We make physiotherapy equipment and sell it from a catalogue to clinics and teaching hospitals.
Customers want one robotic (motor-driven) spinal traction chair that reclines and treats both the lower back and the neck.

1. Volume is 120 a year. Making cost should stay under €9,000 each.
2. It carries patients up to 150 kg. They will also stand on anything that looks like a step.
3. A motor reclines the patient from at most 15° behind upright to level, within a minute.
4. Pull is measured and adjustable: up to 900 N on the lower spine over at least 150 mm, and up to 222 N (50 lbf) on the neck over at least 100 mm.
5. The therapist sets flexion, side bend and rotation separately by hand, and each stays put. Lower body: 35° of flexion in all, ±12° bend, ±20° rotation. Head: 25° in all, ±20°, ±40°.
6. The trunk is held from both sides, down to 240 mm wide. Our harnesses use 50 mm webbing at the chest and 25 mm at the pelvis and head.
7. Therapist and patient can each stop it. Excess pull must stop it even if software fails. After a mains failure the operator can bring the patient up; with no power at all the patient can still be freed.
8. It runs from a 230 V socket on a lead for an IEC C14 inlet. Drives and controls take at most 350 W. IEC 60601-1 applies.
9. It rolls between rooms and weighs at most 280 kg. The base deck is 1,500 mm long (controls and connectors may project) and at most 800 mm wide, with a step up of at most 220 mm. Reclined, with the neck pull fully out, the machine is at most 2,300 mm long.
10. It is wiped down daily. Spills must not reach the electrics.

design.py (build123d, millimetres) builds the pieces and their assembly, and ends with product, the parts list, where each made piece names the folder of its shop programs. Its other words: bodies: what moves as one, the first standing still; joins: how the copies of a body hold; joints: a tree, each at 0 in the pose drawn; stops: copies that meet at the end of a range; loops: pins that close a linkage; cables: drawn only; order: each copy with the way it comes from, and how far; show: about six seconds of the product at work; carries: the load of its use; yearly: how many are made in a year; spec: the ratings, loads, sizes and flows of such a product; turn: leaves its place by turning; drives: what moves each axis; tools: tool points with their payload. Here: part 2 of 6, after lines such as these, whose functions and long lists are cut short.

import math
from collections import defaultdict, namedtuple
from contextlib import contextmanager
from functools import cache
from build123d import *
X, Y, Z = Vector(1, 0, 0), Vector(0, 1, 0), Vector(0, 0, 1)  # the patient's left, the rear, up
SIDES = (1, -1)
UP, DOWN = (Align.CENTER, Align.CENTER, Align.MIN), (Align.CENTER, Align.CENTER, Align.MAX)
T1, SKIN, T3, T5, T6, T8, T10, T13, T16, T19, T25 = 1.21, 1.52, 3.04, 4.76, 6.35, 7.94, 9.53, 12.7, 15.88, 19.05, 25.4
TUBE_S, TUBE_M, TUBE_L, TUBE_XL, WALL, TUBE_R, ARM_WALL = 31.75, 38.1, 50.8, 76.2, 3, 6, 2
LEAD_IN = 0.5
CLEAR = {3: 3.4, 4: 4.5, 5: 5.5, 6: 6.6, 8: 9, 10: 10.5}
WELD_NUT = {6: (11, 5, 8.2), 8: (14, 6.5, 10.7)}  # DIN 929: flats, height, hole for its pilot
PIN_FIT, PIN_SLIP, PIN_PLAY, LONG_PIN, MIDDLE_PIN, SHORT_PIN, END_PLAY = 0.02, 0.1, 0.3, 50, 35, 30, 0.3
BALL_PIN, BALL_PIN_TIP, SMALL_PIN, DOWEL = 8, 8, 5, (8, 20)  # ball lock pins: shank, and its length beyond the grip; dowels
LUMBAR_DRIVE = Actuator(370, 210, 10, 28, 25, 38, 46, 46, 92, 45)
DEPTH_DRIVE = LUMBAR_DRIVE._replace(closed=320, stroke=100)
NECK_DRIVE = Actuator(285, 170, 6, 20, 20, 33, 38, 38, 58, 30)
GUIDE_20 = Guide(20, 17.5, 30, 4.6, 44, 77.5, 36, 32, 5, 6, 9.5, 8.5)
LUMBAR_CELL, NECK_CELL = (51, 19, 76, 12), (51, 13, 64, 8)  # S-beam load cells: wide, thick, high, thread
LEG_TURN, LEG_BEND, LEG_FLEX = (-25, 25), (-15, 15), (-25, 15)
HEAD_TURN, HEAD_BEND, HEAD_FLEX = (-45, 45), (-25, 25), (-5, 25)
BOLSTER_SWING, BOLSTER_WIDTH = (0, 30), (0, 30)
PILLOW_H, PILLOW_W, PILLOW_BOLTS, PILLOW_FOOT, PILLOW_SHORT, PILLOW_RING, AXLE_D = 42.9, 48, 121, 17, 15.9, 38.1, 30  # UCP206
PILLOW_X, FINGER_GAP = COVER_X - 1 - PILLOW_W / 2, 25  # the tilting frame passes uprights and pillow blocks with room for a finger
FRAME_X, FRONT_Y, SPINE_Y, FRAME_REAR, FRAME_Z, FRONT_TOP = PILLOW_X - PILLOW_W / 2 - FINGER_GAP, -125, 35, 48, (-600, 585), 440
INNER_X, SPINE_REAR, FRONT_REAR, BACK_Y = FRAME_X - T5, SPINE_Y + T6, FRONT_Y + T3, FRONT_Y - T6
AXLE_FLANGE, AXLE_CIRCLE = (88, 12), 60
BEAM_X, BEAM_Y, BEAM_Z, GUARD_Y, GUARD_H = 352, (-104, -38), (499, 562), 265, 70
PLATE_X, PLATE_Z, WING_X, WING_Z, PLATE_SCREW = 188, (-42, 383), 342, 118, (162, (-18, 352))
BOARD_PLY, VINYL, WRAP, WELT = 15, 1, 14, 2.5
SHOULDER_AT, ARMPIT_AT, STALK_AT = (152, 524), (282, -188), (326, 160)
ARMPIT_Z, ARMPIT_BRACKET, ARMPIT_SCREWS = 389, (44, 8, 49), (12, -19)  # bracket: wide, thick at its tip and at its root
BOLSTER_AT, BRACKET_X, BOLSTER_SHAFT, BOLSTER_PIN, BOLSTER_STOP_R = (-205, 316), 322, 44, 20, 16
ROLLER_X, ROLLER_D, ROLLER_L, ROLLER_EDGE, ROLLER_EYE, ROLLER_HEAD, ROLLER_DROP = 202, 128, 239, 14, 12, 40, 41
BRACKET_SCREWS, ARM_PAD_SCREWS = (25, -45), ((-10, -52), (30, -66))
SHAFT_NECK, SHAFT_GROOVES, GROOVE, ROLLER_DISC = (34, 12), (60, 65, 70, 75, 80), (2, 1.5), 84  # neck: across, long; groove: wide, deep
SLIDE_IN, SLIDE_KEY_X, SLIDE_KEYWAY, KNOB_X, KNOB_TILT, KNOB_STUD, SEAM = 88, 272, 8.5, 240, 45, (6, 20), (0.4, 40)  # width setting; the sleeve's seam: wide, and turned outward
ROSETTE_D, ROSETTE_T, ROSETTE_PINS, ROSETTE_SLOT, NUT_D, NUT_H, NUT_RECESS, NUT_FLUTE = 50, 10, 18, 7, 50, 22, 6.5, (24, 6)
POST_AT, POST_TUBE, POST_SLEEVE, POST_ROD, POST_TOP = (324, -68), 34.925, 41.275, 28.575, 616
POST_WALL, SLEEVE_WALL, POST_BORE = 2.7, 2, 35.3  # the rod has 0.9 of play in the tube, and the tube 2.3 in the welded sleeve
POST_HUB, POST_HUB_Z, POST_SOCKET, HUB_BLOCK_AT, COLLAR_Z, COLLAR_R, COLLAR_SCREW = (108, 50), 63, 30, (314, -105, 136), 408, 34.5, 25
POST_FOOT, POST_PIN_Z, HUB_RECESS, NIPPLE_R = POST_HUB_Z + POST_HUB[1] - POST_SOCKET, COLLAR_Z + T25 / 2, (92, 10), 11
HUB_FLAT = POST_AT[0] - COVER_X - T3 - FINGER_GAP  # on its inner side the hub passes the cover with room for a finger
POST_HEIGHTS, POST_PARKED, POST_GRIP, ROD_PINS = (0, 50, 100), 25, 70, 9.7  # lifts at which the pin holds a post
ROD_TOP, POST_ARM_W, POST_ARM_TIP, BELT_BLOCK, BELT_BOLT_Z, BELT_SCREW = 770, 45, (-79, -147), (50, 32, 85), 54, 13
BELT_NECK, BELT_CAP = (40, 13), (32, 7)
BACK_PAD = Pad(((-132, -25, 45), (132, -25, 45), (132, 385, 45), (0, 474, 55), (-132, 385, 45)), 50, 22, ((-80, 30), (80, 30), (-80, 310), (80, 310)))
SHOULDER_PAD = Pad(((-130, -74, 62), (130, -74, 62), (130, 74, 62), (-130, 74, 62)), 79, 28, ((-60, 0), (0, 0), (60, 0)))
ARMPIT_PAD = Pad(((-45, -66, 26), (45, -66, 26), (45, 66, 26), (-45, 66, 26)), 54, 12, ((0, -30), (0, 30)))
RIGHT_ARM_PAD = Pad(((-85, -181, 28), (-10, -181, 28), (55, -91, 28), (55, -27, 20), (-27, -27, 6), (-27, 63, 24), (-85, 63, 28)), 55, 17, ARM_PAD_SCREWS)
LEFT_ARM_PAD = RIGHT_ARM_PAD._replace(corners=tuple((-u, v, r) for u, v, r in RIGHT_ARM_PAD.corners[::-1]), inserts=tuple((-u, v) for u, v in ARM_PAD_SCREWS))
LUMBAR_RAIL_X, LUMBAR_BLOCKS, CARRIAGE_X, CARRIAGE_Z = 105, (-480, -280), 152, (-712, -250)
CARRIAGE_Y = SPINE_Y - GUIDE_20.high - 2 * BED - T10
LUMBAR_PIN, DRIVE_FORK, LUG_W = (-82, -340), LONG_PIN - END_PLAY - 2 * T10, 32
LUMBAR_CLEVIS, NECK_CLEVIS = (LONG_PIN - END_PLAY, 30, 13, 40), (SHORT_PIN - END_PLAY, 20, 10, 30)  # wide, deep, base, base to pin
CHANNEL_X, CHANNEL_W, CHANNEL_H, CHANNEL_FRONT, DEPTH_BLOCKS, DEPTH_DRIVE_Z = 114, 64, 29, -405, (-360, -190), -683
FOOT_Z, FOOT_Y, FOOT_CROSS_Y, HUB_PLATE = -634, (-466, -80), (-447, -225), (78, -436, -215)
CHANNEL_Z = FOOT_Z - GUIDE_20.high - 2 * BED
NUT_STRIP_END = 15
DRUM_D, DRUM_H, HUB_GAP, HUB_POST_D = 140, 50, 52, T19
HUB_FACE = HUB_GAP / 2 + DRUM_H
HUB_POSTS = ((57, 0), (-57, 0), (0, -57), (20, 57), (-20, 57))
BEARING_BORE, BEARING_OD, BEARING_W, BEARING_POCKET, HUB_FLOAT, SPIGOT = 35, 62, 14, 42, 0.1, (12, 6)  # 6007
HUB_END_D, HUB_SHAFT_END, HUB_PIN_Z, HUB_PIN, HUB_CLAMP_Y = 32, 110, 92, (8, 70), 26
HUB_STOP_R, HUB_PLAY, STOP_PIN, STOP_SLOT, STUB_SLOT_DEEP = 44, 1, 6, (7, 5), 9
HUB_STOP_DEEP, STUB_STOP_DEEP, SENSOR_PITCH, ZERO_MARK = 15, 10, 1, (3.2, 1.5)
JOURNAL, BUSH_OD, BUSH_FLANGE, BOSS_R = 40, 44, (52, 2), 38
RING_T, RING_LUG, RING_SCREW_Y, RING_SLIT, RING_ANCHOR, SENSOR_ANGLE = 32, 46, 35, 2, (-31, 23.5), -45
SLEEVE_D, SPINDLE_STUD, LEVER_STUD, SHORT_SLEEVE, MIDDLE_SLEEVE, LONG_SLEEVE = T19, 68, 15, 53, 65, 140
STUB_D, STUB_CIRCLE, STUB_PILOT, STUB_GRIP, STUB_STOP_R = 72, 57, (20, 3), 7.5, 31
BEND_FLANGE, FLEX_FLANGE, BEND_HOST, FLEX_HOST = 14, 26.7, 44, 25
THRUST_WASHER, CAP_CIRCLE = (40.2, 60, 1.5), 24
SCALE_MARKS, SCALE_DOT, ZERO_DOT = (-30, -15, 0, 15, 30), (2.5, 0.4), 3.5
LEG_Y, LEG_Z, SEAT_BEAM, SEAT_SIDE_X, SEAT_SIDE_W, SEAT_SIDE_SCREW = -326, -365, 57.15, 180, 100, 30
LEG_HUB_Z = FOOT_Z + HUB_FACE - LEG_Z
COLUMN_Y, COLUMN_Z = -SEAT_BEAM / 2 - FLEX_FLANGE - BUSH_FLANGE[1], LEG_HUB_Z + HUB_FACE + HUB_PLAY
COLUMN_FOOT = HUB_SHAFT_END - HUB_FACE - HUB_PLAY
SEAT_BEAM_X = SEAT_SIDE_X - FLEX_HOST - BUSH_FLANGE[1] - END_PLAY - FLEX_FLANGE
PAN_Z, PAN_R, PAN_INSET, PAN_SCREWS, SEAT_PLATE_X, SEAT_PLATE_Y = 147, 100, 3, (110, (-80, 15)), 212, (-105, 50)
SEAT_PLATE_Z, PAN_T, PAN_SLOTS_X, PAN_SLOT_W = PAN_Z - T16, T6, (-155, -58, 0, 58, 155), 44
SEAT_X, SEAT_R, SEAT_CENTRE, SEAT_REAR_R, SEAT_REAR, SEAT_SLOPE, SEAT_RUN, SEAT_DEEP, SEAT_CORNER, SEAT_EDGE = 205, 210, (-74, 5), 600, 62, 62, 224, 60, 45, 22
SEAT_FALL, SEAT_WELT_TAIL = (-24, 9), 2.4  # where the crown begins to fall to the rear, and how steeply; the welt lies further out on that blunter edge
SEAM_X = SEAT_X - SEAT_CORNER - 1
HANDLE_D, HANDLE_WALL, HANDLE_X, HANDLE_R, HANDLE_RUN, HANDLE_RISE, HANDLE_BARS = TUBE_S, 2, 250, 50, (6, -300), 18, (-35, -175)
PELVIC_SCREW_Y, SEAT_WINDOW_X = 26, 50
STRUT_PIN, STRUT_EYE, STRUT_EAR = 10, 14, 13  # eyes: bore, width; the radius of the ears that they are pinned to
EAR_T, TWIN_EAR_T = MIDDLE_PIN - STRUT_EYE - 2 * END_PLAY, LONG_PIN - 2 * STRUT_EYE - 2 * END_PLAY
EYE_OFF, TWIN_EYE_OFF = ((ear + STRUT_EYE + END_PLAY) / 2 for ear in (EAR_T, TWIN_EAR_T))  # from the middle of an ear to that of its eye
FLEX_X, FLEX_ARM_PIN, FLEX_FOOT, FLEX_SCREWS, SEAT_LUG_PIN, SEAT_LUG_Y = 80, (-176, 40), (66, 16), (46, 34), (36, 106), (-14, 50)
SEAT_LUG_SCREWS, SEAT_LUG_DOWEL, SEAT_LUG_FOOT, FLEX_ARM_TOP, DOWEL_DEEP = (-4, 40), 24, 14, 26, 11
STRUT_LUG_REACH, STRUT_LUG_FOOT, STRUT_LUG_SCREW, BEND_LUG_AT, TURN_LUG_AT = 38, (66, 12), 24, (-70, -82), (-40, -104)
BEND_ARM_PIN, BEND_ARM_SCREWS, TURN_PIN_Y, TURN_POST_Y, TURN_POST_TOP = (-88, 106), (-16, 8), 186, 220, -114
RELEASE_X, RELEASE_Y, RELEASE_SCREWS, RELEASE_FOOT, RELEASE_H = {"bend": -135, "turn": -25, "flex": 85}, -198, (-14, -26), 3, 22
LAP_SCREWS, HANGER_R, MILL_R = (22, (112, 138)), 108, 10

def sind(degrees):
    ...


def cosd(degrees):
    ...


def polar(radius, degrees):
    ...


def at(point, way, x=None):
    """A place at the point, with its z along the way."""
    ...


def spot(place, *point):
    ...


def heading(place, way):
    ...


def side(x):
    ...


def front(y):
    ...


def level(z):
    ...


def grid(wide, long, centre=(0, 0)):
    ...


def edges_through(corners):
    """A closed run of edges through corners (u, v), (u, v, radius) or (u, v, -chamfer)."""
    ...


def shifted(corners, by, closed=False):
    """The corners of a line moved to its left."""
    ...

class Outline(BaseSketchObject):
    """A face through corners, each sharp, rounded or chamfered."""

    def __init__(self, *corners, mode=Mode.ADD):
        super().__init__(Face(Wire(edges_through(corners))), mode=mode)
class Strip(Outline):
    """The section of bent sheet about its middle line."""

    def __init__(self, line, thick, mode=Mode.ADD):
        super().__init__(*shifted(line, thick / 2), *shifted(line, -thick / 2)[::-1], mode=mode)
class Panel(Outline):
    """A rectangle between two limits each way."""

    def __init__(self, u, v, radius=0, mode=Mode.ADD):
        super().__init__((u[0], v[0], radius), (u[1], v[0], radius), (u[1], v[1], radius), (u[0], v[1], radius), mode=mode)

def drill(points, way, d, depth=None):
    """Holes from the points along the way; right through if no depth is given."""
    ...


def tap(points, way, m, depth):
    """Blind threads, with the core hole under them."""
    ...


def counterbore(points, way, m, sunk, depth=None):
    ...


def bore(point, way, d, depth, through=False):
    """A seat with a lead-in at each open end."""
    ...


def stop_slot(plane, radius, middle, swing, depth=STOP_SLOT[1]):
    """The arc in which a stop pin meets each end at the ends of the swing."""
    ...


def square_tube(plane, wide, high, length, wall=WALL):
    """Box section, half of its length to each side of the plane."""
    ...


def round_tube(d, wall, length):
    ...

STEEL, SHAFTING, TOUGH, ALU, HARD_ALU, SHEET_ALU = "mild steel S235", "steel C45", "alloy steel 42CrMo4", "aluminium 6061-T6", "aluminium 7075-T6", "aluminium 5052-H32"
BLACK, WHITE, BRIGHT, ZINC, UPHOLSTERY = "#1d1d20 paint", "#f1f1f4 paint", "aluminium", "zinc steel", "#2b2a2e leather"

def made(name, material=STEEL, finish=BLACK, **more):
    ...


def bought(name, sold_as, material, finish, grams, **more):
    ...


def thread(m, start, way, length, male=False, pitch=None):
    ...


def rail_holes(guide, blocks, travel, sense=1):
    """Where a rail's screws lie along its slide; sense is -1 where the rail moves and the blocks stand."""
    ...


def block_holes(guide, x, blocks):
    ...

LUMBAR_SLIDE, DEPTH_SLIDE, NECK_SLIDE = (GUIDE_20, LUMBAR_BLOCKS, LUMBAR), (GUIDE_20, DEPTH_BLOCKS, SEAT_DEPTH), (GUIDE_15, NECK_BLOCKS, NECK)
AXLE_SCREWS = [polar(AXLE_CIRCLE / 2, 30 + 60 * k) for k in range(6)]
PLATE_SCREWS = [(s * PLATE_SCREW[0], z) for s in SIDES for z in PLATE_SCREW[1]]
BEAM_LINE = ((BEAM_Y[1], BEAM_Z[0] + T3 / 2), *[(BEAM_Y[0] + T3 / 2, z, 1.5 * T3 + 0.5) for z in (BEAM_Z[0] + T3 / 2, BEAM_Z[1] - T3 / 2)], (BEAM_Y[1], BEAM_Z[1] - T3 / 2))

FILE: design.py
@made("Shoulder beam")
def make_shoulder_beam():
    with BuildPart() as beam:
        with BuildSketch(Plane.YZ):
            Strip(BEAM_LINE, T3)
        extrude(amount=BEAM_X, both=True)
        drill([(s * POST_AT[0], POST_AT[1], 0) for s in SIDES], Z, POST_SLEEVE + 0.325)
        drill([(s * SHOULDER_AT[0] + u, 0, SHOULDER_AT[1]) for s in SIDES for u, _ in SHOULDER_PAD.inserts], Y, CLEAR[6])
    return beam.part


@made("Post sleeve")
def make_post_sleeve():
    with BuildPart() as sleeve:
        round_tube(POST_SLEEVE, SLEEVE_WALL, POST_TOP - COLLAR_Z - T25 - 1)
    return sleeve.part


GUARD_LINE = [(s * (FRAME_X - T3 / 2), *rest) for s in (-1, 1) for rest in ((FRAME_REAR,), (GUARD_Y, 1.5 * T3 + 0.5))[::-s]]


@made("Rear guard")
def make_rear_guard():
    with BuildPart() as guard:
        with BuildSketch():
            Strip(GUARD_LINE, T3)
        extrude(amount=-GUARD_H)
    return guard.part


@made("Stub axle", SHAFTING, "chrome")
def make_stub_axle():
    flange_r, flange = AXLE_FLANGE[0] / 2, AXLE_FLANGE[1]
    shoulder, r = PILLOW_X - PILLOW_SHORT - FRAME_X, AXLE_D / 2 - 0.01  # h7 in the UCP206
    with BuildPart() as axle:
        with BuildSketch(Plane.XZ):
            Outline((0, -4), (r, -4, -LEAD_IN), (r, 0), (flange_r, 0), (flange_r, flange, -1), (19, flange), (19, shoulder), (r, shoulder), (r, shoulder + PILLOW_RING + 2, -1), (0, shoulder + PILLOW_RING + 2))
        revolve(axis=Axis.Z)
        drill([(u, v, 0) for u, v in AXLE_SCREWS], Z, 8)
    return axle.part


@made("Back plate", ALU)
def make_back_plate():
    with BuildPart() as plate:
        with BuildSketch(front(FRONT_Y)):
            Outline(*[(s * x, z, 10) for s in SIDES for x, z in ((PLATE_X, PLATE_Z[0]), (PLATE_X, WING_Z), (WING_X, WING_Z), (WING_X, PLATE_Z[1]))[::s]])
            Panel((-105, 105), (55, 285), 25, mode=Mode.SUBTRACT)
        extrude(amount=T6)
        drill([(x, 0, z) for x, z in PLATE_SCREWS], Y, CLEAR[8])
        drill([(x, 0, z) for x, z in BACK_PAD.inserts], Y, CLEAR[6])
        drill([(s * (BRACKET_X + T19 / 2), 0, BOLSTER_AT[1] + z) for s in SIDES for z in BRACKET_SCREWS], Y, CLEAR[8])
        drill([(s * HUB_BLOCK_AT[0], 0, HUB_BLOCK_AT[2]) for s in SIDES], Y, CLEAR[8])
        drill([(s * ARMPIT_AT[0] + k * ARMPIT_SCREWS[0], 0, ARMPIT_Z + ARMPIT_SCREWS[1]) for s in SIDES for k in SIDES], Y, CLEAR[8])
        drill([(STALK_AT[0], 0, STALK_AT[1])], Y, CLEAR[10])
    return plate.part


@made("Armpit bracket", ALU)
def make_armpit_bracket():
    (wide, tip, deep), root = ARMPIT_BRACKET, BACK_Y - ARMPIT_AT[1]
    with BuildPart() as bracket:  # bolted on, so that it and the back plate keep their temper
        with BuildSketch(Plane.YZ):
            Outline((root, 0), (-58, 0), (-58, -tip), (-14, -tip, 12), (root - 12, -deep, 6), (root, -deep))
        extrude(amount=wide / 2, both=True)
        drill([(u, v, 0) for u, v in ARMPIT_PAD.inserts], Z, CLEAR[6])
        drill([(u, v, -tip) for u, v in ARMPIT_PAD.inserts if v > 0], -Z, 11.5, deep)
        tap([(s * ARMPIT_SCREWS[0], root, ARMPIT_SCREWS[1]) for s in SIDES], -Y, 8, 22)
    return bracket.part


# ---- Pads: a plywood board, moulded foam, and vinyl drawn round into a rebate on the board's back, with a welt along its seam

def pad_body(pad, inset, low):
    with BuildPart() as body:
        with BuildSketch(level(low)):
            Outline(*shifted(pad.corners, inset, True))
        extrude(amount=pad.high - inset - low)
        fillet(body.edges().group_by(Axis.Z)[-1], pad.edge - inset)
    return body.part


def pad_board(pad):
    with BuildPart() as board:
        with BuildSketch(level(VINYL)):
            Outline(*shifted(pad.corners, VINYL, True))
        extrude(amount=BOARD_PLY - VINYL)
        with BuildSketch():
            Outline(*shifted(pad.corners, WRAP + 1, True))
        extrude(amount=VINYL)
        drill([(u, v, 0) for u, v in pad.inserts], Z, 9)
    return board.part


def pad_foam(pad):
    return pad_body(pad, VINYL, BOARD_PLY)


def pad_cover(pad):
    with BuildPart() as cover:
        add(pad_body(pad, 0, 0))
        add(pad_body(pad, VINYL, VINYL), mode=Mode.SUBTRACT)
        with BuildSketch():
            Outline(*shifted(pad.corners, WRAP, True))
        extrude(amount=VINYL, mode=Mode.SUBTRACT)
    return cover.part


def welt_inset(edge):
    """How far inside a sharp edge the cord lies, half way round that edge's radius."""
    return edge - (edge + WELT / 2 - 0.02) * sind(45)


def cord(path):
    with BuildPart() as welt:
        with BuildSketch(Plane(path @ 0, z_dir=path % 0)):
            Circle(WELT / 2)
        sweep(path=path)
    return welt.part


def pad_welt(pad):
    inset = welt_inset(pad.edge)
    return cord(Wire(edges_through(shifted(pad.corners, inset, True))).moved(Pos(0, 0, pad.high - inset)))


PLY, FOAM, SKINNED, HIDE = ("plywood", BLACK), ("foam", "#d9d2b8 plastic"), ("foam", "#2b2a2e plastic"), ("leather", UPHOLSTERY)  # the hide is upholstery vinyl
CORD = ("vinyl welt cord 2.5 mm, cut to length", "PVC", "#333237 plastic")


@made("Back pad board", *PLY)
def make_back_pad_board():
    return pad_board(BACK_PAD)


@made("Back pad foam", *FOAM)
def make_back_pad_foam():
    return pad_foam(BACK_PAD)


@made("Back pad cover", *HIDE)
def make_back_pad_cover():
    return pad_cover(BACK_PAD)


@bought("Back pad welt", *CORD, 8)
def make_back_pad_welt():
    return pad_welt(BACK_PAD)


@made("Shoulder pad board", *PLY)
def make_shoulder_pad_board():
    return pad_board(SHOULDER_PAD)


@made("Shoulder pad foam", *FOAM)
def make_shoulder_pad_foam():
    return pad_foam(SHOULDER_PAD)


@made("Shoulder pad cover", *HIDE)
def make_shoulder_pad_cover():
    return pad_cover(SHOULDER_PAD)


@bought("Shoulder pad welt", *CORD, 4)
def make_shoulder_pad_welt():
    return pad_welt(SHOULDER_PAD)


@made("Armpit pad board", *PLY)
def make_armpit_pad_board():
    return pad_board(ARMPIT_PAD)


@made("Armpit pad foam", *FOAM)
def make_armpit_pad_foam():
    return pad_foam(ARMPIT_PAD)


@made("Armpit pad cover", *HIDE)
def make_armpit_pad_cover():
    return pad_cover(ARMPIT_PAD)


@bought("Armpit pad welt", *CORD, 2)
def make_armpit_pad_welt():
    return pad_welt(ARMPIT_PAD)


@made("Left arm pad board", *PLY)
def make_left_arm_pad_board():
    return pad_board(LEFT_ARM_PAD)


@made("Left arm pad foam", *FOAM)
def make_left_arm_pad_foam():
    return pad_foam(LEFT_ARM_PAD)


@made("Left arm pad cover", *HIDE)
def make_left_arm_pad_cover():
    return pad_cover(LEFT_ARM_PAD)


@bought("Left arm pad welt", *CORD, 4)
def make_left_arm_pad_welt():
    return pad_welt(LEFT_ARM_PAD)


@made("Right arm pad board", *PLY)
def make_right_arm_pad_board():
    return pad_board(RIGHT_ARM_PAD)


@made("Right arm pad foam", *FOAM)
def make_right_arm_pad_foam():
    return pad_foam(RIGHT_ARM_PAD)


@made("Right arm pad cover", *HIDE)
def make_right_arm_pad_cover():
    return pad_cover(RIGHT_ARM_PAD)


@bought("Right arm pad welt", *CORD, 4)
def make_right_arm_pad_welt():
    return pad_welt(RIGHT_ARM_PAD)


# ---- Trunk bolsters, from the axis of their shaft

@made("Bolster bracket", ALU, BRIGHT)
def make_bolster_bracket():
    rear = BACK_Y - BOLSTER_AT[0]
    with BuildPart() as bracket:
        with BuildSketch(Plane.YZ):
            Outline((rear, -84), (rear, 48), (-28, 30, 26), (-28, -68, 14), (20, -84, 14))
        extrude(amount=T19 / 2, both=True)
        bore((-T19 / 2, 0, 0), X, BOLSTER_PIN + 0.02, T19, True)
        stop_slot(side(-T19 / 2), BOLSTER_STOP_R, 270 - BOLSTER_SWING[1], BOLSTER_SWING, T19)
        drill([(0, y, z) for y, z in ARM_PAD_SCREWS], X, CLEAR[6])
        drill([(0, s * ROSETTE_PINS, 0) for s in SIDES], X, SMALL_PIN - PIN_FIT)
        tap([(0, rear, z) for z in BRACKET_SCREWS], -Y, 8, 18)
    return bracket.part


BOLSTER_REACH, NUT_FACE = BRACKET_X - ROLLER_X, T19 + 2 * ROSETTE_T
CROSS_PIN_Z, SHAFT_MOUTH = NUT_FACE - SMALL_PIN / 2 - 0.5, ROLLER_HEAD / 2 - BOLSTER_REACH
SLIDE_R, KNOB_WAYS = BOLSTER_PIN / 2 - 0.03, {s: Vector(s * cosd(KNOB_TILT), sind(KNOB_TILT)) for s in SIDES}


@made("Bolster shaft", HARD_ALU, BRIGHT, threads=[thread(16, (0, 0, NUT_FACE + NUT_H), -Z, NUT_H - NUT_RECESS + 1, True)])
def make_bolster_shaft():
    r, pin, neck = BOLSTER_SHAFT / 2, BOLSTER_PIN / 2 - 0.02, SHAFT_NECK[0] / 2
    with BuildPart() as shaft:  # bored for the slide, with a key pin underneath and a thread for the knob of either side
        with BuildSketch(Plane.XZ):
            Outline((0, SHAFT_MOUTH), (neck, SHAFT_MOUTH, -1), (neck, SHAFT_MOUTH + SHAFT_NECK[1]), (r, SHAFT_MOUTH + SHAFT_NECK[1], -1), (r, 0, -1),
                    (pin, 0), (pin, NUT_FACE + 2, -LEAD_IN), (8, NUT_FACE + 2), (8, NUT_FACE + NUT_H, -1.2), (0, NUT_FACE + NUT_H))
            for z in SHAFT_GROOVES:
                Panel((r - GROOVE[1], r), (-z, GROOVE[0] - z), mode=Mode.SUBTRACT)
        revolve(axis=Axis.Z)
        drill([(0, 0, SHAFT_MOUTH)], Z, BOLSTER_PIN, SLIDE_IN + 1)
        drill([(0, 0, SLIDE_KEY_X - BRACKET_X)], -Y, DOWEL[0] - PIN_FIT, r)
        for way in KNOB_WAYS.values():
            drill([(0, 0, KNOB_X - BRACKET_X)], way, KNOB_STUD[0], r)
        drill([(0, 0, CROSS_PIN_Z)], X, SMALL_PIN - PIN_FIT)
        drill([(0, -BOLSTER_STOP_R, 0)], -Z, STOP_PIN - PIN_FIT, STUB_STOP_DEEP)
    return shaft.part


@made("Bolster slide", HARD_ALU, BRIGHT)
def make_bolster_slide():
    r, end, key = ROLLER_HEAD / 2, ROLLER_HEAD / 2 + SLIDE_IN, SLIDE_KEY_X - ROLLER_X
    with BuildPart() as slide:  # sets the width; the keyway keeps the roller from turning, and ends the travel
        with BuildSketch(Plane.XZ):
            Outline((0, -r), (SLIDE_R, -r, -LEAD_IN), (SLIDE_R, end, -LEAD_IN), (0, end))
        revolve(axis=Axis.Z)
        with BuildSketch(front(-SLIDE_R)), Locations((0, key + BOLSTER_WIDTH[1] / 2)):
            SlotOverall(BOLSTER_WIDTH[1] + DOWEL[0], DOWEL[0] + PIN_SLIP, rotation=90)
        extrude(amount=-SLIDE_KEYWAY, mode=Mode.SUBTRACT)
        drill([(0, 0, 0)], X, 8)
    return slide.part


@made("Clamp nut", ALU, BRIGHT, threads=[thread(16, (0, 0, NUT_RECESS), Z, NUT_H - NUT_RECESS)])
def make_clamp_nut():
    flute, deep = NUT_FLUTE
    with BuildPart() as nut:
        with BuildSketch():
            Circle(NUT_D / 2)
            with PolarLocations((NUT_D + flute) / 2 - deep, 4, 45):
                Circle(flute / 2, mode=Mode.SUBTRACT)
        extrude(amount=NUT_H)
        drill([(0, 0, 0)], Z, 16)
        drill([(0, 0, 0)], Z, BOLSTER_PIN + 1, NUT_RECESS)
        tap([(NUT_D / 2, 0, NUT_H / 2 + 2)], -X, 8, 11)
    return nut.part


@made("Roller head", ALU, BRIGHT)
def make_roller_head():
    r = ROLLER_HEAD / 2
    with BuildPart() as head:
        with BuildSketch(Plane.XZ):
            Outline((-r, 1 - ROLLER_DROP), (r, 1 - ROLLER_DROP), (r, r + 7, 16), (-r, r + 7, 16))
        extrude(amount=r, both=True)
        bore((-r, 0, 0), X, BOLSTER_PIN + 0.02, ROLLER_HEAD, True)
        drill([(0, -r, 0)], Y, CLEAR[8], r)
        tap([(0, 0, 1 - ROLLER_DROP)], Z, 10, 18)
    return head.part


@made("Roller rod", ALU, BRIGHT)
def make_roller_rod():
    with BuildPart() as rod:
        Cylinder(T19 / 2, ROLLER_L + 1, align=UP)
        tap([(0, 0, ROLLER_L + 1)], -Z, 10, 18)
        tap([(0, 0, 0)], Z, 8, 20)
    return rod.part


def roller_section(inset, hole):
    r = ROLLER_D / 2 - inset
    return (hole, inset), (r, inset, ROLLER_EDGE - inset), (r, ROLLER_L - inset, ROLLER_EDGE - inset), (hole, ROLLER_L - inset)


@made("Roller foam", *FOAM)
def make_roller_foam():
    with BuildPart() as foam:
        with BuildSketch(Plane.XZ):
            Outline(*roller_section(VINYL, T19 / 2))
        revolve(axis=Axis.Z)
    return foam.part


@made("Roller sleeve", *HIDE)
def make_roller_sleeve():
    with BuildPart() as sleeve:  # a flat panel, sewn into a tube
        round_tube(ROLLER_D, VINYL, ROLLER_L - 2 * ROLLER_EDGE)
        with Locations((0, ROLLER_D / 2, 0)):  # its seam
            Box(SEAM[0], 4 * VINYL, ROLLER_L, align=UP, mode=Mode.SUBTRACT)
    return sleeve.part


def roller_end(inset, hole):
    """The section of an end panel, from its seam with the sleeve."""
    return (hole, 0), (ROLLER_D / 2 - inset, 0), (ROLLER_D / 2 - inset, ROLLER_EDGE - inset, ROLLER_EDGE - inset), (hole, ROLLER_EDGE - inset)


@made("Roller end", *HIDE)
def make_roller_end():
    with BuildPart() as panel:
        with BuildSketch(Plane.XZ):
            Outline(*roller_end(0, ROLLER_EYE))
            Outline(*roller_end(VINYL, 0), mode=Mode.SUBTRACT)
        revolve(axis=Axis.Z)
    return panel.part


@bought("Roller welt", *CORD, 2)
def make_roller_welt():
    inset = welt_inset(ROLLER_EDGE)
    with BuildPart() as welt, Locations((0, 0, ROLLER_EDGE - inset)):
        Torus(ROLLER_D / 2 - inset, WELT / 2)
    return welt.part


@made("Roller disc", SHEET_ALU)
def make_roller_disc():
    return flat_ring(CLEAR[8], ROLLER_DISC, T3)


# ---- Belt posts, from their axis

HUB_BLOCK_OFF = (HUB_BLOCK_AT[0] - POST_AT[0], HUB_BLOCK_AT[1] - POST_AT[1])


@made("Post hub", ALU, BRIGHT)
def make_post_hub():
    with BuildPart() as hub:
        with BuildSketch(Plane.XZ):
            Outline((0, 0), (POST_HUB[0] / 2, 0, -2), (POST_HUB[0] / 2, POST_HUB[1], -2), (0, POST_HUB[1]))
        revolve(axis=Axis.Z)
        bore((0, 0, POST_HUB[1]), -Z, POST_BORE, POST_SOCKET)
        bore((0, 0, 0), Z, *HUB_RECESS)
        split(bisect_by=side(HUB_FLAT), keep=Keep.BOTTOM)
        drill([(-NIPPLE_R, 0, 0)], Z, 6)
        drill([(-HUB_BLOCK_OFF[0], s * HUB_BLOCK_OFF[1], 0) for s in SIDES], Z, CLEAR[8])  # one for each side of the chair
    return hub.part


@made("Hub block", ALU, BRIGHT)
def make_hub_block():
    rise = HUB_BLOCK_AT[2] - POST_HUB_Z - POST_HUB[1]
    with BuildPart() as block:
        with BuildSketch():
            Panel((-15, 15), (FRONT_Y - HUB_BLOCK_AT[1], 14))
        extrude(amount=rise + 12)
        tap([(0, 0, 0)], Z, 8, 12)
        tap([(0, FRONT_Y - HUB_BLOCK_AT[1], rise)], Y, 8, 17)
    return block.part


@made("Post tube")
def make_post_tube():
    with BuildPart() as tube:
        round_tube(POST_TUBE, POST_WALL, POST_TOP - POST_FOOT)
        drill([(0, 0, POST_PIN_Z - POST_FOOT)], Y, BALL_PIN + 2)
    return tube.part


@made("Collar arm", ALU, BRIGHT)
def make_collar_arm():
    root = FRAME_X - POST_AT[0]
    with BuildPart() as arm:
        with BuildSketch():
            Outline((root, -45), (-60, -COLLAR_R, 80), (COLLAR_R, -COLLAR_R, COLLAR_R), (COLLAR_R, COLLAR_R, COLLAR_R), (-60, COLLAR_R, 80), (root, 45))
        extrude(amount=T25 / 2, both=True)
        bore((0, 0, T25 / 2), -Z, POST_BORE, T25, True)
        drill([(0, 0, 0)], Y, BALL_PIN + PIN_SLIP)
        drill([(0, 0, 0)], X, 8, 2 * COLLAR_R)
        tap([(root, s * COLLAR_SCREW, 0) for s in SIDES], X, 8, 18)
    return arm.part


@made("Post rod", HARD_ALU, BRIGHT)
def make_post_rod():
    with BuildPart() as rod:  # it stands in the hub's socket, so it can't drop when its pin is out
        Cylinder(POST_ROD / 2, ROD_TOP - POST_FOOT, align=DOWN)
        tap([(0, 0, 0)], -Z, 10, 20)
        drill([(0, s * ROD_PINS, 0) for s in SIDES], -Z, SMALL_PIN - PIN_FIT, 12)
        drill([(0, 0, POST_PIN_Z - ROD_TOP - lift) for lift in POST_HEIGHTS], Y, BALL_PIN + PIN_PLAY)
        drill([(0, 0, POST_PIN_Z - ROD_TOP - POST_PARKED)], X, BALL_PIN + PIN_PLAY)  # holds it swung aside
    return rod.part


@made("Post arm", ALU, BRIGHT)
def make_post_arm():
    x, y = POST_ARM_TIP
    with BuildPart() as arm:
        with BuildSketch() as plan:
            Strip(((0, POST_ARM_W / 2), (0, y, 75), (x - 30, y)), POST_ARM_W)
            fillet(plan.vertices().group_by(Axis.Y)[-1] + plan.vertices().group_by(Axis.X)[0], 12)
        extrude(amount=T19 / 2, both=True)
        drill([(0, 0, 0)], Z, CLEAR[10])
        drill([(0, s * ROD_PINS, 0) for s in SIDES], Z, SMALL_PIN + PIN_SLIP)
        drill([(x + s * BELT_SCREW, y, 0) for s in SIDES], Z, CLEAR[6])
    return arm.part


@made("Belt block", ALU, BRIGHT)
def make_belt_block():
    (wide, _, high), (neck, rise), (cap_w, cap_h) = BELT_BLOCK, BELT_NECK, BELT_CAP
    half = ((neck / 2, 0), (neck / 2, rise, 3.5), (wide / 2, rise, 1), (wide / 2, high - cap_h, 4), (cap_w / 2, high - cap_h, 3.5), (cap_w / 2, high, 2))
    with BuildPart() as block:
        with BuildSketch(Plane.XZ):
            Outline(*[(s * x, *rest) for s in SIDES for x, *rest in half[::s]])
        extrude(amount=BELT_BLOCK[1] / 2, both=True)
        tap([(s * BELT_SCREW, 0, 0) for s in SIDES], Z, 6, 14)
        drill([(0, 0, BELT_BOLT_Z)], Y, CLEAR[8])
    return block.part


def clevis(size, drive, cell):
    wide, deep, base, pin = size
    with BuildPart() as fork:
        Box(wide, deep, pin + 1.5 * drive.pin, align=UP)  # short ears leave the actuator room to swivel
        with Locations((0, 0, base)):
            Box(drive.rod + 0.5, deep, 2 * pin, align=UP, mode=Mode.SUBTRACT)
        drill([(0, 0, 0)], Z, cell[3] + 1)
        drill([(0, 0, pin)], X, drive.pin + 0.1)
    return fork.part


@made("Lumbar clevis", HARD_ALU, BRIGHT)
def make_lumbar_clevis():
    return clevis(LUMBAR_CLEVIS, LUMBAR_DRIVE, LUMBAR_CELL)


@made("Neck clevis", HARD_ALU, BRIGHT)
def make_neck_clevis():
    return clevis(NECK_CLEVIS, NECK_DRIVE, NECK_CELL)


# ---- Hubs, from the middle of their gap, the output toward +z

def drum(output):
    gap, pocket = HUB_GAP / 2, BEARING_POCKET + HUB_FLOAT
    with BuildPart() as body:
        with BuildSketch(Plane.XZ):
            Outline((0, gap), (DRUM_D / 2, gap, -1), (DRUM_D / 2, HUB_FACE, -2), (0, HUB_FACE))
        revolve(axis=Axis.Z)
        bore((0, 0, gap), Z, BEARING_OD + 0.02, pocket)  # H7 for the 6007
        drill([(0, 0, gap + pocket)], Z, 55, 1.5)
        for x, y in HUB_POSTS:  # the posts' spigots bring the two bearings into line
            bore((x, y, gap), Z, SPIGOT[0] - PIN_FIT, SPIGOT[1])
        if output:
            drill([(0, 0, 0)], Z, BEARING_BORE + 1.5)
            tap([(x, y, gap + SPIGOT[1]) for x, y in HUB_POSTS], Z, 8, 25)
            tap([(-RING_ANCHOR[0], RING_ANCHOR[1], gap)], Z, 8, 16)
            stop_slot(level(HUB_FACE - STOP_SLOT[1]), HUB_STOP_R, 90, HEAD_TURN)
            stop_slot(level(HUB_FACE - STOP_SLOT[1]), HUB_STOP_R, 180, LEG_TURN)
        else:
            counterbore([(x, y, HUB_FACE) for x, y in HUB_POSTS], -Z, 8, 9.5)
    return body.part


@made("Output drum", ALU, BRIGHT)
def make_output_drum():
    return drum(True)


@made("End drum", ALU, BRIGHT)
def make_end_drum():
    return drum(False)


@made("Hub post", ALU, "black")
def make_hub_post():
    r, spigot, reach = HUB_POST_D / 2, (SPIGOT[0] - 0.06) / 2, SPIGOT[1] - 1
    with BuildPart() as post:
        with BuildSketch(Plane.XZ):
            Outline((0, -reach), (spigot, -reach, -LEAD_IN), (spigot, 0), (r, 0, -LEAD_IN), (r, HUB_GAP, -LEAD_IN), (spigot, HUB_GAP), (spigot, HUB_GAP + reach, -LEAD_IN), (0, HUB_GAP + reach))
        revolve(axis=Axis.Z)
        drill([(0, 0, 0)], Z, 8.4)
    return post.part


def zero_marks(z):
    """Dimples that the zero switch's ball drops into, for a lock ring of either hand."""
    for angle in (SENSOR_ANGLE, 180 - SENSOR_ANGLE):
        drill([(*polar(JOURNAL / 2, angle), z)], -Vector(*polar(1, angle)), *ZERO_MARK)


HUB_SEAT, BEARING_SEAT = HUB_GAP / 2 + BEARING_POCKET, BEARING_BORE + 0.015  # m5 for the 6007


@made("Hub shaft", TOUGH, "ground steel")
def make_hub_shaft():
    seat, neck, end, r = BEARING_SEAT / 2, BEARING_BORE / 2 - 0.05, HUB_END_D / 2 - 0.02, JOURNAL / 2 - 0.02
    shoulder, collar = HUB_SEAT - BEARING_W, HUB_FACE + HUB_PLAY
    with BuildPart() as shaft:
        with BuildSketch(Plane.XZ):
            Outline((0, -HUB_SEAT), (seat, -HUB_SEAT, -LEAD_IN), (seat, -shoulder), (r, -shoulder, -LEAD_IN), (r, shoulder, -LEAD_IN), (seat, shoulder), (seat, HUB_SEAT), (neck, HUB_SEAT),
                    (neck, collar), (end, collar), (end, HUB_SHAFT_END, -1), (0, HUB_SHAFT_END))
        revolve(axis=Axis.Z)
        drill([(0, 0, HUB_PIN_Z)], X, HUB_PIN[0] + PIN_SLIP)
        zero_marks(HUB_GAP / 2 - RING_T / 2)
    return shaft.part


# ---- Locks: a slit ring, held to its host by one screw, is drawn onto the journal by a lever

@made("Lock ring", HARD_ALU, BRIGHT, threads=[thread(8, (*polar(BOSS_R, SENSOR_ANGLE), RING_T / 2), -Vector(*polar(1, SENSOR_ANGLE)), BOSS_R - JOURNAL / 2, pitch=SENSOR_PITCH)])
def make_lock_ring():
    with BuildPart() as ring:
        with BuildSketch():
            Outline((-BOSS_R, -BOSS_R, BOSS_R), (BOSS_R, -BOSS_R, BOSS_R), (BOSS_R, RING_LUG), (-BOSS_R, RING_LUG))
        extrude(amount=RING_T)
        bore((0, 0, 0), Z, JOURNAL, RING_T, True)
        with Locations((0, RING_LUG / 2 + 1, 0)):
            Box(RING_SLIT, RING_LUG, RING_T, align=UP, mode=Mode.SUBTRACT)
        drill([(0, RING_SCREW_Y, RING_T / 2)], X, CLEAR[10], BOSS_R)
        drill([(0, RING_SCREW_Y, RING_T / 2)], -X, 10, BOSS_R)
        drill([(*RING_ANCHOR, 0)], Z, 8.2)
        drill([(0, 0, RING_T / 2)], Vector(*polar(1, SENSOR_ANGLE)), 8, BOSS_R)
    return ring.part

def lock_spindle(sleeve):
    with BuildPart() as spindle:
        with BuildSketch(Plane.XZ):
            Outline((0, -SPINDLE_STUD), (5, -SPINDLE_STUD, -1), (5, 0), (SLEEVE_D / 2, 0, -LEAD_IN), (SLEEVE_D / 2, sleeve, -LEAD_IN), (0, sleeve))
        revolve(axis=Axis.Z)
        tap([(0, 0, sleeve)], -Z, 10, LEVER_STUD + 2)
    return spindle.part


SPINDLE = dict(material=TOUGH, finish=ZINC, threads=[thread(10, (0, 0, -SPINDLE_STUD), Z, 36, True)])


@made("Short spindle", **SPINDLE)
def make_short_spindle():
    return lock_spindle(SHORT_SLEEVE)


@made("Middle spindle", **SPINDLE)
def make_middle_spindle():
    return lock_spindle(MIDDLE_SLEEVE)


@made("Long spindle", **SPINDLE)
def make_long_spindle():
    return lock_spindle(LONG_SLEEVE)


# ---- Pivots, from the back of the stub's flange, along its journal

STUB_SCREWS = [polar(STUB_CIRCLE / 2, 45 + 90 * k) for k in range(4)]
CAP_SCREWS = [polar(CAP_CIRCLE / 2, 30 + 120 * k) for k in range(3)]
RING_END = BUSH_FLANGE[1] + BEND_HOST + RING_T + THRUST_WASHER[2] + END_PLAY  # of a side-bend journal, from its shoulder


def stub(flange, journal, ring=None, stops=True, capped=False):
    """ring: where the lock ring begins on the journal."""
    end, pilot, r = flange + journal, STUB_PILOT[0] / 2 - 0.02, JOURNAL / 2 - 0.02
    with BuildPart() as body:
        with BuildSketch(Plane.XZ):
            Outline((0, -STUB_PILOT[1]), (pilot, -STUB_PILOT[1], -LEAD_IN), (pilot, 0), (STUB_D / 2, 0, -LEAD_IN), (STUB_D / 2, flange, -LEAD_IN), (r, flange), (r, end, -1), (0, end))
        revolve(axis=Axis.Z)
        counterbore([(x, y, flange) for x, y in STUB_SCREWS], -Z, 6, flange - STUB_GRIP)
        if stops:
            drill([(0, s * STUB_STOP_R, flange) for s in SIDES], -Z, STOP_PIN - PIN_FIT, STUB_STOP_DEEP)
        if ring:
            zero_marks(flange + ring + RING_T / 2)
        if capped:
            tap([(x, y, end) for x, y in CAP_SCREWS], -Z, 6, 15)
        else:  # the dots that the angle is read by
            for way, mark in ((Vector(*polar(1, middle + mark)), mark) for middle in (90, 270) for mark in SCALE_MARKS):
                drill([way * STUB_D / 2 + Z * 10], -way, SCALE_DOT[0] if mark else ZERO_DOT, SCALE_DOT[1])
    return body.part


FLEX_REACH = END_PLAY + BUSH_FLANGE[1] + FLEX_HOST


@made("Bend stub", HARD_ALU, BRIGHT)
def make_bend_stub():
    return stub(BEND_FLANGE, RING_END, BUSH_FLANGE[1] + BEND_HOST, capped=True)


@made("Seat bend stub", HARD_ALU, BRIGHT)
def make_seat_bend_stub():
    return stub(FLEX_FLANGE, RING_END, BUSH_FLANGE[1] + BEND_HOST, capped=True)


@made("Lock stub", HARD_ALU, BRIGHT)
def make_lock_stub():
    return stub(FLEX_FLANGE, FLEX_REACH + RING_T, FLEX_REACH)


@made("Free stub", HARD_ALU, BRIGHT)
def make_free_stub():
    return stub(FLEX_FLANGE, FLEX_REACH + 1, stops=False)


@made("End cap", finish=ZINC)
def make_end_cap():
    with BuildPart() as cap:  # carries the thrust of a side-bend pivot
        Cylinder(THRUST_WASHER[1] / 2, T6, align=UP)
        drill([(x, y, 0) for x, y in CAP_SCREWS], Z, CLEAR[6])
    return cap.part


def stub_seat(place, thick=None):
    """Pilot and threads for a stub; through a plate of that thickness, or blind."""
    points, way = [spot(place, x, y, 0) for x, y in STUB_SCREWS], heading(place, -Z)
    bore(place.position, way, STUB_PILOT[0] + 0.02, STUB_PILOT[1] + 1)
    drill(points, way, 6, thick) if thick else tap(points, way, 6, 14)


def pivot_seat(place, thick, swing, hand):
    """Bush seat, two stop slots and the lock ring's thread, from the host's face toward the stub."""
    bore(place.position, heading(place, Z), BUSH_OD, thick, True)
    for middle in (90, 270):
        stop_slot(Plane(place), STUB_STOP_R, middle, swing, STUB_SLOT_DEEP)
    tap([spot(place, hand * RING_ANCHOR[0], RING_ANCHOR[1], thick)], heading(place, -Z), 8, 15)


# ---- Leg unit

@made("Carriage plate")
def make_carriage_plate():
    with BuildPart() as plate:
        with BuildSketch(front(CARRIAGE_Y + T10)):
            Panel((-CARRIAGE_X, CARRIAGE_X), CARRIAGE_Z, 6)
            Panel((-70, 70), (-630, -375), 25, mode=Mode.SUBTRACT)
            for s in SIDES:
                for along in ((-440, -320), (-620, -520)):
                    Panel(sorted((s * 86, s * 124)), along, 18, mode=Mode.SUBTRACT)
        extrude(amount=T10)
        drill([(x, 0, z) for s in SIDES for x, z in block_holes(GUIDE_20, s * LUMBAR_RAIL_X, LUMBAR_BLOCKS)], Y, CLEAR[5])
    return plate.part


@made("Carriage gusset")
def make_carriage_gusset():
    with BuildPart() as gusset:
        with BuildSketch(Plane.YZ):
            Outline((CARRIAGE_Y, CARRIAGE_Z[1] - 10), (-110, -330, 40), (-284, -615, 20), (-284, CHANNEL_Z + T5), (CARRIAGE_Y, CHANNEL_Z + T5))
            with Locations(LUMBAR_PIN):  # way for the key to the actuator's pin
                Circle(12, mode=Mode.SUBTRACT)
        extrude(amount=T3 / 2, both=True)
    return gusset.part


CHANNEL_LINE = [(s * (CHANNEL_W - T5) / 2, *rest) for s in (-1, 1) for rest in ((CHANNEL_H - T5,), (-T5 / 2, 5 + T5 / 2))[::-s]]


@made("Carriage channel")
def make_carriage_channel():
    with BuildPart() as channel:
        with BuildSketch(front(CARRIAGE_Y)):
            Strip(CHANNEL_LINE, T5)
        extrude(amount=CARRIAGE_Y - CHANNEL_FRONT)
        drill([(x, y, 0) for x, y in block_holes(GUIDE_20, 0, DEPTH_BLOCKS)], Z, CLEAR[5])
    return channel.part


def lug(reach, wide, thick, pin):
    """A lug about its pin along z, its root toward +x."""
    with BuildPart() as plate:
        with BuildSketch():
            Outline((reach, -wide / 2), (reach, wide / 2), (-wide / 2, wide / 2, wide / 2), (-wide / 2, -wide / 2, wide / 2))
        extrude(amount=thick / 2, both=True)
        drill([(0, 0, 0)], Z, pin)
    return plate.part


@made("Drive lug")
def make_drive_lug():
    return lug(CARRIAGE_Y - LUMBAR_PIN[0], LUG_W, T10, LUMBAR_DRIVE.pin + PIN_PLAY)


@made("Foot lug")
def make_foot_lug():
    return lug(FOOT_Z - DEPTH_DRIVE_Z, 28, T10, DEPTH_DRIVE.pin + PIN_PLAY)


@made("Foot tube")
def make_foot_tube():
    with BuildPart() as tube:
        square_tube(front(sum(FOOT_Y) / 2), TUBE_M, TUBE_M, FOOT_Y[1] - FOOT_Y[0])
        drill([(0, y, 0) for y in rail_holes(*DEPTH_SLIDE, -1)], -Z, CLEAR[GUIDE_20.screw], TUBE_M)
    return tube.part


@made("Nut strip", finish=ZINC)
def make_nut_strip():
    holes = rail_holes(*DEPTH_SLIDE, -1)
    with BuildPart() as strip:  # inside the foot tube, for the rail's screws
        with BuildSketch():
            Panel((-T19 / 2, T19 / 2), (holes[0] - NUT_STRIP_END, holes[-1] + NUT_STRIP_END), 3)
        extrude(amount=T6)
        drill([(0, y, 0) for y in holes], Z, GUIDE_20.screw)
    return strip.part


@made("Foot cross tube")
def make_foot_cross_tube():
    with BuildPart() as tube:
        square_tube(Plane.YZ, TUBE_M, TUBE_M, 2 * CHANNEL_X - TUBE_M)
        drill([(0, 0, 0)], Y, 4.5, TUBE_M)  # weld vent
    return tube.part


@made("Hub plate")
def make_hub_plate():
    with BuildPart() as plate:
        with BuildSketch():
            Panel((-HUB_PLATE[0], HUB_PLATE[0]), (HUB_PLATE[1] - LEG_Y, HUB_PLATE[2] - LEG_Y), 8)
            Circle(DRUM_D / 4, mode=Mode.SUBTRACT)
        extrude(amount=-T10)
        drill([(-y, x, 0) for x, y in HUB_POSTS], Z, CLEAR[8])
    return plate.part


@made("Turn post")
def make_turn_post():
    high = LEG_Z + TURN_POST_TOP - FOOT_Z - TUBE_M
    with BuildPart() as post:
        square_tube(level(high / 2), TUBE_M, TUBE_M, high)
        drill([(0, 0, high / 2)], Y, 4.5, TUBE_M)  # weld vent
    return post.part


@made("Turn lug")
def make_turn_lug():
    half, ear, pin = TUBE_M / 2 + 3, STRUT_EAR + 1, TURN_PIN_Y - TURN_POST_Y
    with BuildPart() as plate:  # caps the post; its eye has nearly 2 of float for the weldment's scatter
        with BuildSketch():
            Outline(*[(s * x, *rest) for s in SIDES for x, *rest in ((ear, pin - ear, ear), (ear, -half - 6, 12), (half, -half, 8), (half, half, 6))[::s]])
        extrude(amount=T19)
        drill([(0, pin, 0)], Z, STRUT_PIN + PIN_SLIP)
    return plate.part


LEG_BEND_PIVOT = at((0, -SEAT_BEAM / 2, 0), -Y, -X)
LEG_BEND_SEAT = LEG_BEND_PIVOT * Pos(0, 0, FLEX_FLANGE + BUSH_FLANGE[1])
CLAMP_Z, CLAMP_HEAD = COLUMN_Z + COLUMN_FOOT / 2, 13
LEG_FLEX_PIVOTS = [at((s * SEAT_BEAM_X, 0, 0), s * X, s * Y) for s in SIDES]
BEND_LUG, TURN_LUG = at((-BOSS_R, *BEND_LUG_AT), Y, -X), at((BOSS_R, *TURN_LUG_AT), Z, X)  # on the column's sides: x out of them, z along the pin toward the eye


@made("Leg column", ALU, BRIGHT)
def make_leg_column():
    face = COLUMN_Y - BEND_HOST
    with BuildPart() as column:
        with BuildSketch(front(COLUMN_Y)):
            Outline((-BOSS_R, COLUMN_Z), (BOSS_R, COLUMN_Z), (BOSS_R, BOSS_R, BOSS_R), (-BOSS_R, BOSS_R, BOSS_R))
        extrude(amount=BEND_HOST)
        with BuildSketch(level(COLUMN_Z)):
            Outline((-BOSS_R, face), (BOSS_R, face), (BOSS_R, BOSS_R, BOSS_R), (-BOSS_R, BOSS_R, BOSS_R))
        extrude(amount=COLUMN_FOOT)
        fillet(column.edges().filter_by(Axis.X).sort_by_distance((0, COLUMN_Y, COLUMN_Z + COLUMN_FOOT))[0], MILL_R)
        bore((0, 0, COLUMN_Z), Z, HUB_END_D, COLUMN_FOOT, True)
        with Locations((0, BOSS_R / 2 + 1, COLUMN_Z)):  # slit, and drawn tight on the shaft
            Box(RING_SLIT, BOSS_R + 2, COLUMN_FOOT, align=UP, mode=Mode.SUBTRACT)
        counterbore([(BOSS_R, HUB_CLAMP_Y, CLAMP_Z)], -X, 8, BOSS_R - CLAMP_HEAD, BOSS_R)
        drill([(0, HUB_CLAMP_Y, CLAMP_Z)], -X, 8, BOSS_R)
        drill([(0, 0, LEG_HUB_Z + HUB_PIN_Z)], X, HUB_PIN[0] + PIN_SLIP)
        drill([(0, -HUB_STOP_R, COLUMN_Z)], Z, STOP_PIN - PIN_FIT, HUB_STOP_DEEP)
        pivot_seat(LEG_BEND_SEAT, BEND_HOST, LEG_BEND, 1)
        for place in (BEND_LUG, TURN_LUG):
            tap([spot(place, 0, s * STRUT_LUG_SCREW, 0) for s in SIDES], heading(place, -X), 8, 16)
    return column.part


@made("Strut lug", ALU, BRIGHT)
def make_strut_lug():
    long, thick = STRUT_LUG_FOOT
    half = ((0, long / 2), (thick, long / 2, 3), (thick, STRUT_EAR, 4.3), (STRUT_LUG_REACH + STRUT_EAR, STRUT_EAR, STRUT_EAR))
    with BuildPart() as block:
        with BuildSketch():
            Outline(*[(x, s * y, *rest) for s in SIDES for x, y, *rest in half[::s]])
        extrude(amount=EAR_T / 2, both=True)
        drill([(STRUT_LUG_REACH, 0, 0)], Z, STRUT_PIN + PIN_SLIP)
        drill([(0, s * STRUT_LUG_SCREW, 0) for s in SIDES], X, CLEAR[8])
    return block.part


FLEX_ARM_HOLES, BEND_ARM_Y = grid(*FLEX_SCREWS), BEND_LUG_AT[0] + 2 * EYE_OFF


@made("Seat beam", ALU, BRIGHT)
def make_seat_beam():
    with BuildPart() as beam:
        Box(2 * SEAT_BEAM_X, SEAT_BEAM, SEAT_BEAM)
        for place in (LEG_BEND_PIVOT, *LEG_FLEX_PIVOTS):
            stub_seat(place)
        tap([(FLEX_X + x, -SEAT_BEAM / 2, z) for x, z in FLEX_ARM_HOLES], Y, 10, 22)
        counterbore([(BEND_ARM_PIN[0], y, -SEAT_BEAM / 2) for y in BEND_ARM_SCREWS], Z, 8, 8.5)
    return beam.part


@made("Flex arm", ALU, BRIGHT)
def make_flex_arm():
    (y, z), (wide, thick), half = FLEX_ARM_PIN, FLEX_FOOT, SEAT_BEAM / 2
    with BuildPart() as arm:  # the two flex struts lie to either side of its web
        with BuildSketch(Plane.YZ):
            Outline((-half, -half), (-half, half), (-half - thick, half), (y + STRUT_EAR, FLEX_ARM_TOP, 10), (y + STRUT_EAR, z + STRUT_EAR, STRUT_EAR), (y - STRUT_EAR, z + STRUT_EAR, STRUT_EAR), (y - STRUT_EAR, -2, 25), (-half - thick, -half))
        extrude(amount=TWIN_EAR_T / 2, both=True)
        with BuildSketch(Plane.YZ):
            Panel((-half - thick, -half), (-half, half))
        extrude(amount=wide / 2, both=True)
        drill([(0, y, z)], X, STRUT_PIN + PIN_SLIP)
        drill([(u, -half - thick, v) for u, v in FLEX_ARM_HOLES], Y, CLEAR[10], thick)
    return arm.part


@made("Bend arm", ALU, BRIGHT)
def make_bend_arm():
    foot, z, (near, far) = SEAT_BEAM / 2, BEND_ARM_PIN[1], BEND_ARM_SCREWS
    face, back = BEND_ARM_Y - EAR_T / 2, BEND_ARM_Y + EAR_T / 2
    with BuildPart() as arm:  # cranked forward over the strut's release head
        with BuildSketch(Plane.YZ):
            Outline((-foot, foot), (far + 10, foot), (far + 10, foot + 28, 10), (back, z - 18, 10), (back, z + STRUT_EAR, 3), (face, z + STRUT_EAR, 3), (face, z - STRUT_EAR, 5), (-foot, z - 45, 20))
        extrude(amount=STRUT_EAR, both=True)
        drill([(0, 0, z)], Y, STRUT_PIN + PIN_SLIP)
        tap([(0, y, foot) for y in (near, far)], Z, 8, 19)
    return arm.part


@made("Seat lug", ALU, BRIGHT)
def make_seat_lug():
    (y, z), (near, far), under = SEAT_LUG_PIN, SEAT_LUG_Y, SEAT_PLATE_Z - SEAT_LUG_FOOT
    with BuildPart() as block:
        with BuildSketch(Plane.YZ):
            Outline((near, SEAT_PLATE_Z), (near, under, 3), (y - STRUT_EAR, under, 6), (y - STRUT_EAR, z - STRUT_EAR, STRUT_EAR), (far, z - STRUT_EAR, STRUT_EAR), (far, SEAT_PLATE_Z))
        extrude(amount=TWIN_EAR_T / 2, both=True)
        drill([(0, y, z)], X, STRUT_PIN + PIN_SLIP)
        drill([(0, SEAT_LUG_SCREWS[0], SEAT_PLATE_Z)], -Z, 8, SEAT_LUG_FOOT)
        tap([(0, SEAT_LUG_SCREWS[1], SEAT_PLATE_Z)], -Z, 8, 16)
        drill([(0, SEAT_LUG_DOWEL, SEAT_PLATE_Z)], -Z, DOWEL[0] - PIN_FIT, DOWEL_DEEP + 1)
    return block.part


def seat_side(locked):
    half = SEAT_SIDE_W / 2
    with BuildPart() as cheek:
        with BuildSketch(Plane.YZ):
            Outline((-half, SEAT_PLATE_Z), (-half, -BOSS_R, BOSS_R), (half, -BOSS_R, BOSS_R), (half, SEAT_PLATE_Z))
        extrude(amount=FLEX_HOST)
        pivot_seat(at((0, 0, 0), X, Y), FLEX_HOST, (-LEG_FLEX[1], -LEG_FLEX[0]), -1) if locked else bore((0, 0, 0), X, BUSH_OD, FLEX_HOST, True)
        tap([(FLEX_HOST / 2, s * SEAT_SIDE_SCREW, SEAT_PLATE_Z) for s in SIDES], -Z, 8, 20)
        drill([(FLEX_HOST / 2, 0, SEAT_PLATE_Z)], -Z, DOWEL[0] - PIN_FIT, DOWEL_DEEP + 1)  # takes the flex struts' thrust
    return cheek.part


@made("Left seat side", ALU, BRIGHT)
def make_left_seat_side():
    return seat_side(True)


@made("Right seat side", ALU, BRIGHT)
def make_right_seat_side():
    return seat_side(False)


SEAT_SIDE_SCREWS, SEAT_LUG_HOLES = grid(2 * SEAT_SIDE_X - FLEX_HOST, 2 * SEAT_SIDE_SCREW), [(FLEX_X, y) for y in SEAT_LUG_SCREWS]
PAN_HOLES = [(s * PAN_SCREWS[0], y) for s in SIDES for y in PAN_SCREWS[1]]


@made("Seat plate", ALU, BRIGHT)
def make_seat_plate():
    with BuildPart() as plate:
        with BuildSketch():
            Panel((-SEAT_PLATE_X, SEAT_PLATE_X), SEAT_PLATE_Y, 12)
            Panel((-SEAT_WINDOW_X, SEAT_WINDOW_X), (SEAT_PLATE_Y[0] + 45, SEAT_PLATE_Y[1] - 35), 15, mode=Mode.SUBTRACT)
        extrude(amount=T16)
        counterbore([(x, y, T16) for x, y in SEAT_SIDE_SCREWS + SEAT_LUG_HOLES], -Z, 8, 8.5)
        drill([(FLEX_X, SEAT_LUG_DOWEL, 0), *[(s * (SEAT_SIDE_X - FLEX_HOST / 2), 0, 0) for s in SIDES]], Z, DOWEL[0] + PIN_SLIP)
        drill([(x, y, 0) for x, y in PAN_HOLES], Z, CLEAR[8])
        for s in SIDES:
            tap([(s * SEAT_PLATE_X, PELVIC_SCREW_Y - 26, T16 / 2)], -s * X, 8, 16)
    return plate.part


# The slope of the seat: on the pan's underside where the cushion's arc ends, y up the slope, z out through the cushion
SLOPE = Pos(0, *SEAT_CENTRE) * Rot(SEAT_SLOPE, 0, 0) * Pos(0, 0, SEAT_R - SEAT_DEEP)


def on_slope(y, z):
    return tuple(spot(SLOPE, 0, y, z))[1:]


def pan_line(rise, inset):
    """The pan's underside from its front to its rear edge, moved up by the rise."""
    knee = on_slope((PAN_Z - SLOPE.position.Z) / sind(SEAT_SLOPE), 0)
    return shifted((on_slope(inset - SEAT_RUN, 0), (*knee, PAN_R), (SEAT_REAR - inset, PAN_Z)), rise)


PAN_LINE = pan_line(PAN_T / 2, PAN_INSET)
RELEASES = {axis: SLOPE * at((x, RELEASE_Y, 0), -Z, X) for axis, x in RELEASE_X.items()}


def plan_corners(part, inset):
    """The four edges that run through the thickness at the seat's corners."""
    ends = (part.faces().filter_by(Plane.XZ).sort_by(Axis.Y)[-1], part.faces().filter_by(Plane(SLOPE * Rot(90, 0, 0))).sort_by(Axis.Z)[0])
    return [edge for end in ends for edge in end.edges() if abs(edge.center().X) > SEAT_X - inset - 0.01]


@made("Seat pan", "structural steel S355")
def make_seat_pan():
    with BuildPart() as pan:  # bears a patient who stands on the handle
        with BuildSketch(Plane.YZ):
            Strip(PAN_LINE, PAN_T)
        extrude(amount=SEAT_X - PAN_INSET, both=True)
        fillet(plan_corners(pan.part, PAN_INSET), SEAT_CORNER - PAN_INSET)
        for plane, y, length in ((Plane(SLOPE), sum(HANDLE_BARS) / 2, 104), (level(PAN_Z), 4, 76)):  # slots where it bends least
            with BuildSketch(plane), Locations(*[(x, y) for x in PAN_SLOTS_X]):
                SlotOverall(length, PAN_SLOT_W, rotation=90)
            extrude(amount=PAN_T, mode=Mode.SUBTRACT)
        drill([(x, y, 0) for x, y in PAN_HOLES], Z, WELD_NUT[8][2])
        drill([spot(place, x, 0, 0) for place in RELEASES.values() for x in RELEASE_SCREWS], heading(SLOPE, Z), 5, PAN_T)
    return pan.part


def seat_section(inset, edge=0, hem=0, rear=SEAT_REAR):
    """From under the tail over the crown to under the nose, and back along the pan; edge and hem: the radii at its ends."""
    (nose, knee, tail), crown, (fall_y, fall) = pan_line(PAN_T, 0), SEAT_CENTRE[1] + SEAT_R, SEAT_FALL
    heel = (rear, crown - (rear - fall_y) * math.tan(math.radians(fall)))
    brow = on_slope(SEAT_R * math.tan(math.radians(SEAT_SLOPE / 2)), SEAT_DEEP)
    return shifted(((rear, tail[1], hem), (*heel, edge), (fall_y, crown, SEAT_REAR_R), (*brow, SEAT_R), (*on_slope(-SEAT_RUN, SEAT_DEEP), edge), (*nose[:2], hem), knee), inset, True)


def seat_block(inset, rear=SEAT_REAR):
    """The cushion before its top edge is rounded, and that edge."""
    with BuildPart() as block:
        with BuildSketch(Plane.YZ):
            Outline(*seat_section(inset, rear=rear))
        extrude(amount=SEAT_X - inset, both=True)
        fillet(plan_corners(block.part, inset), SEAT_CORNER - inset)
    crowns = [face for face in block.faces() if face.normal_at().dot(Vector(0, -1, 2)) > 1.2 and abs(face.center().X) < 1]
    return block.part, Shell(crowns).edges().filter_by(lambda edge: sum(edge in face.edges() for face in crowns) == 1)


def seat_body(inset):
    block, edge = seat_block(inset)
    return block.fillet(SEAT_EDGE - inset, edge)


@made("Seat cushion", *FOAM)
def make_seat_cushion():
    with BuildPart() as cushion:
        add(seat_body(VINYL))
        with BuildSketch(Plane.YZ):  # it lies on the pan between the cover's hems
            Strip(pan_line(PAN_T + VINYL, WRAP + 1), 2 * VINYL)
        extrude(amount=SEAM_X - 1, both=True)
    return cushion.part


def hem_end(k):
    return pan_line(PAN_T + VINYL / 2, WRAP)[k][:2]


SEAT_COVER_LINE = (hem_end(-1), *seat_section(VINYL / 2, SEAT_EDGE, 2 * VINYL)[:-1], hem_end(0))


@made("Seat cover", *HIDE)
def make_seat_cover():
    with BuildPart() as cover:  # a flat panel, tucked under at both ends
        with BuildSketch(Plane.YZ):
            Strip(SEAT_COVER_LINE, VINYL)
        extrude(amount=SEAM_X, both=True)
    return cover.part


def seat_end(inset, hand):
    """The cushion beyond a side seam, standing on that seam."""
    with BuildPart() as end:
        add(side(hand * SEAM_X).to_local_coords(seat_body(inset)))
        split(bisect_by=Plane.XY, keep=Keep.TOP if hand > 0 else Keep.BOTTOM)
        if hand < 0:
            add(Rot(180, 0, 0) * end.part, mode=Mode.REPLACE)
    return end.part


def seat_boxing(hand):
    with BuildPart() as panel:  # stretched round the corners, so it takes in the rounded edge as well
        add(seat_end(0, hand))
        add(seat_end(VINYL, hand), mode=Mode.SUBTRACT)
    return panel.part


@made("Left seat boxing", *HIDE)
def make_left_seat_boxing():
    return seat_boxing(1)
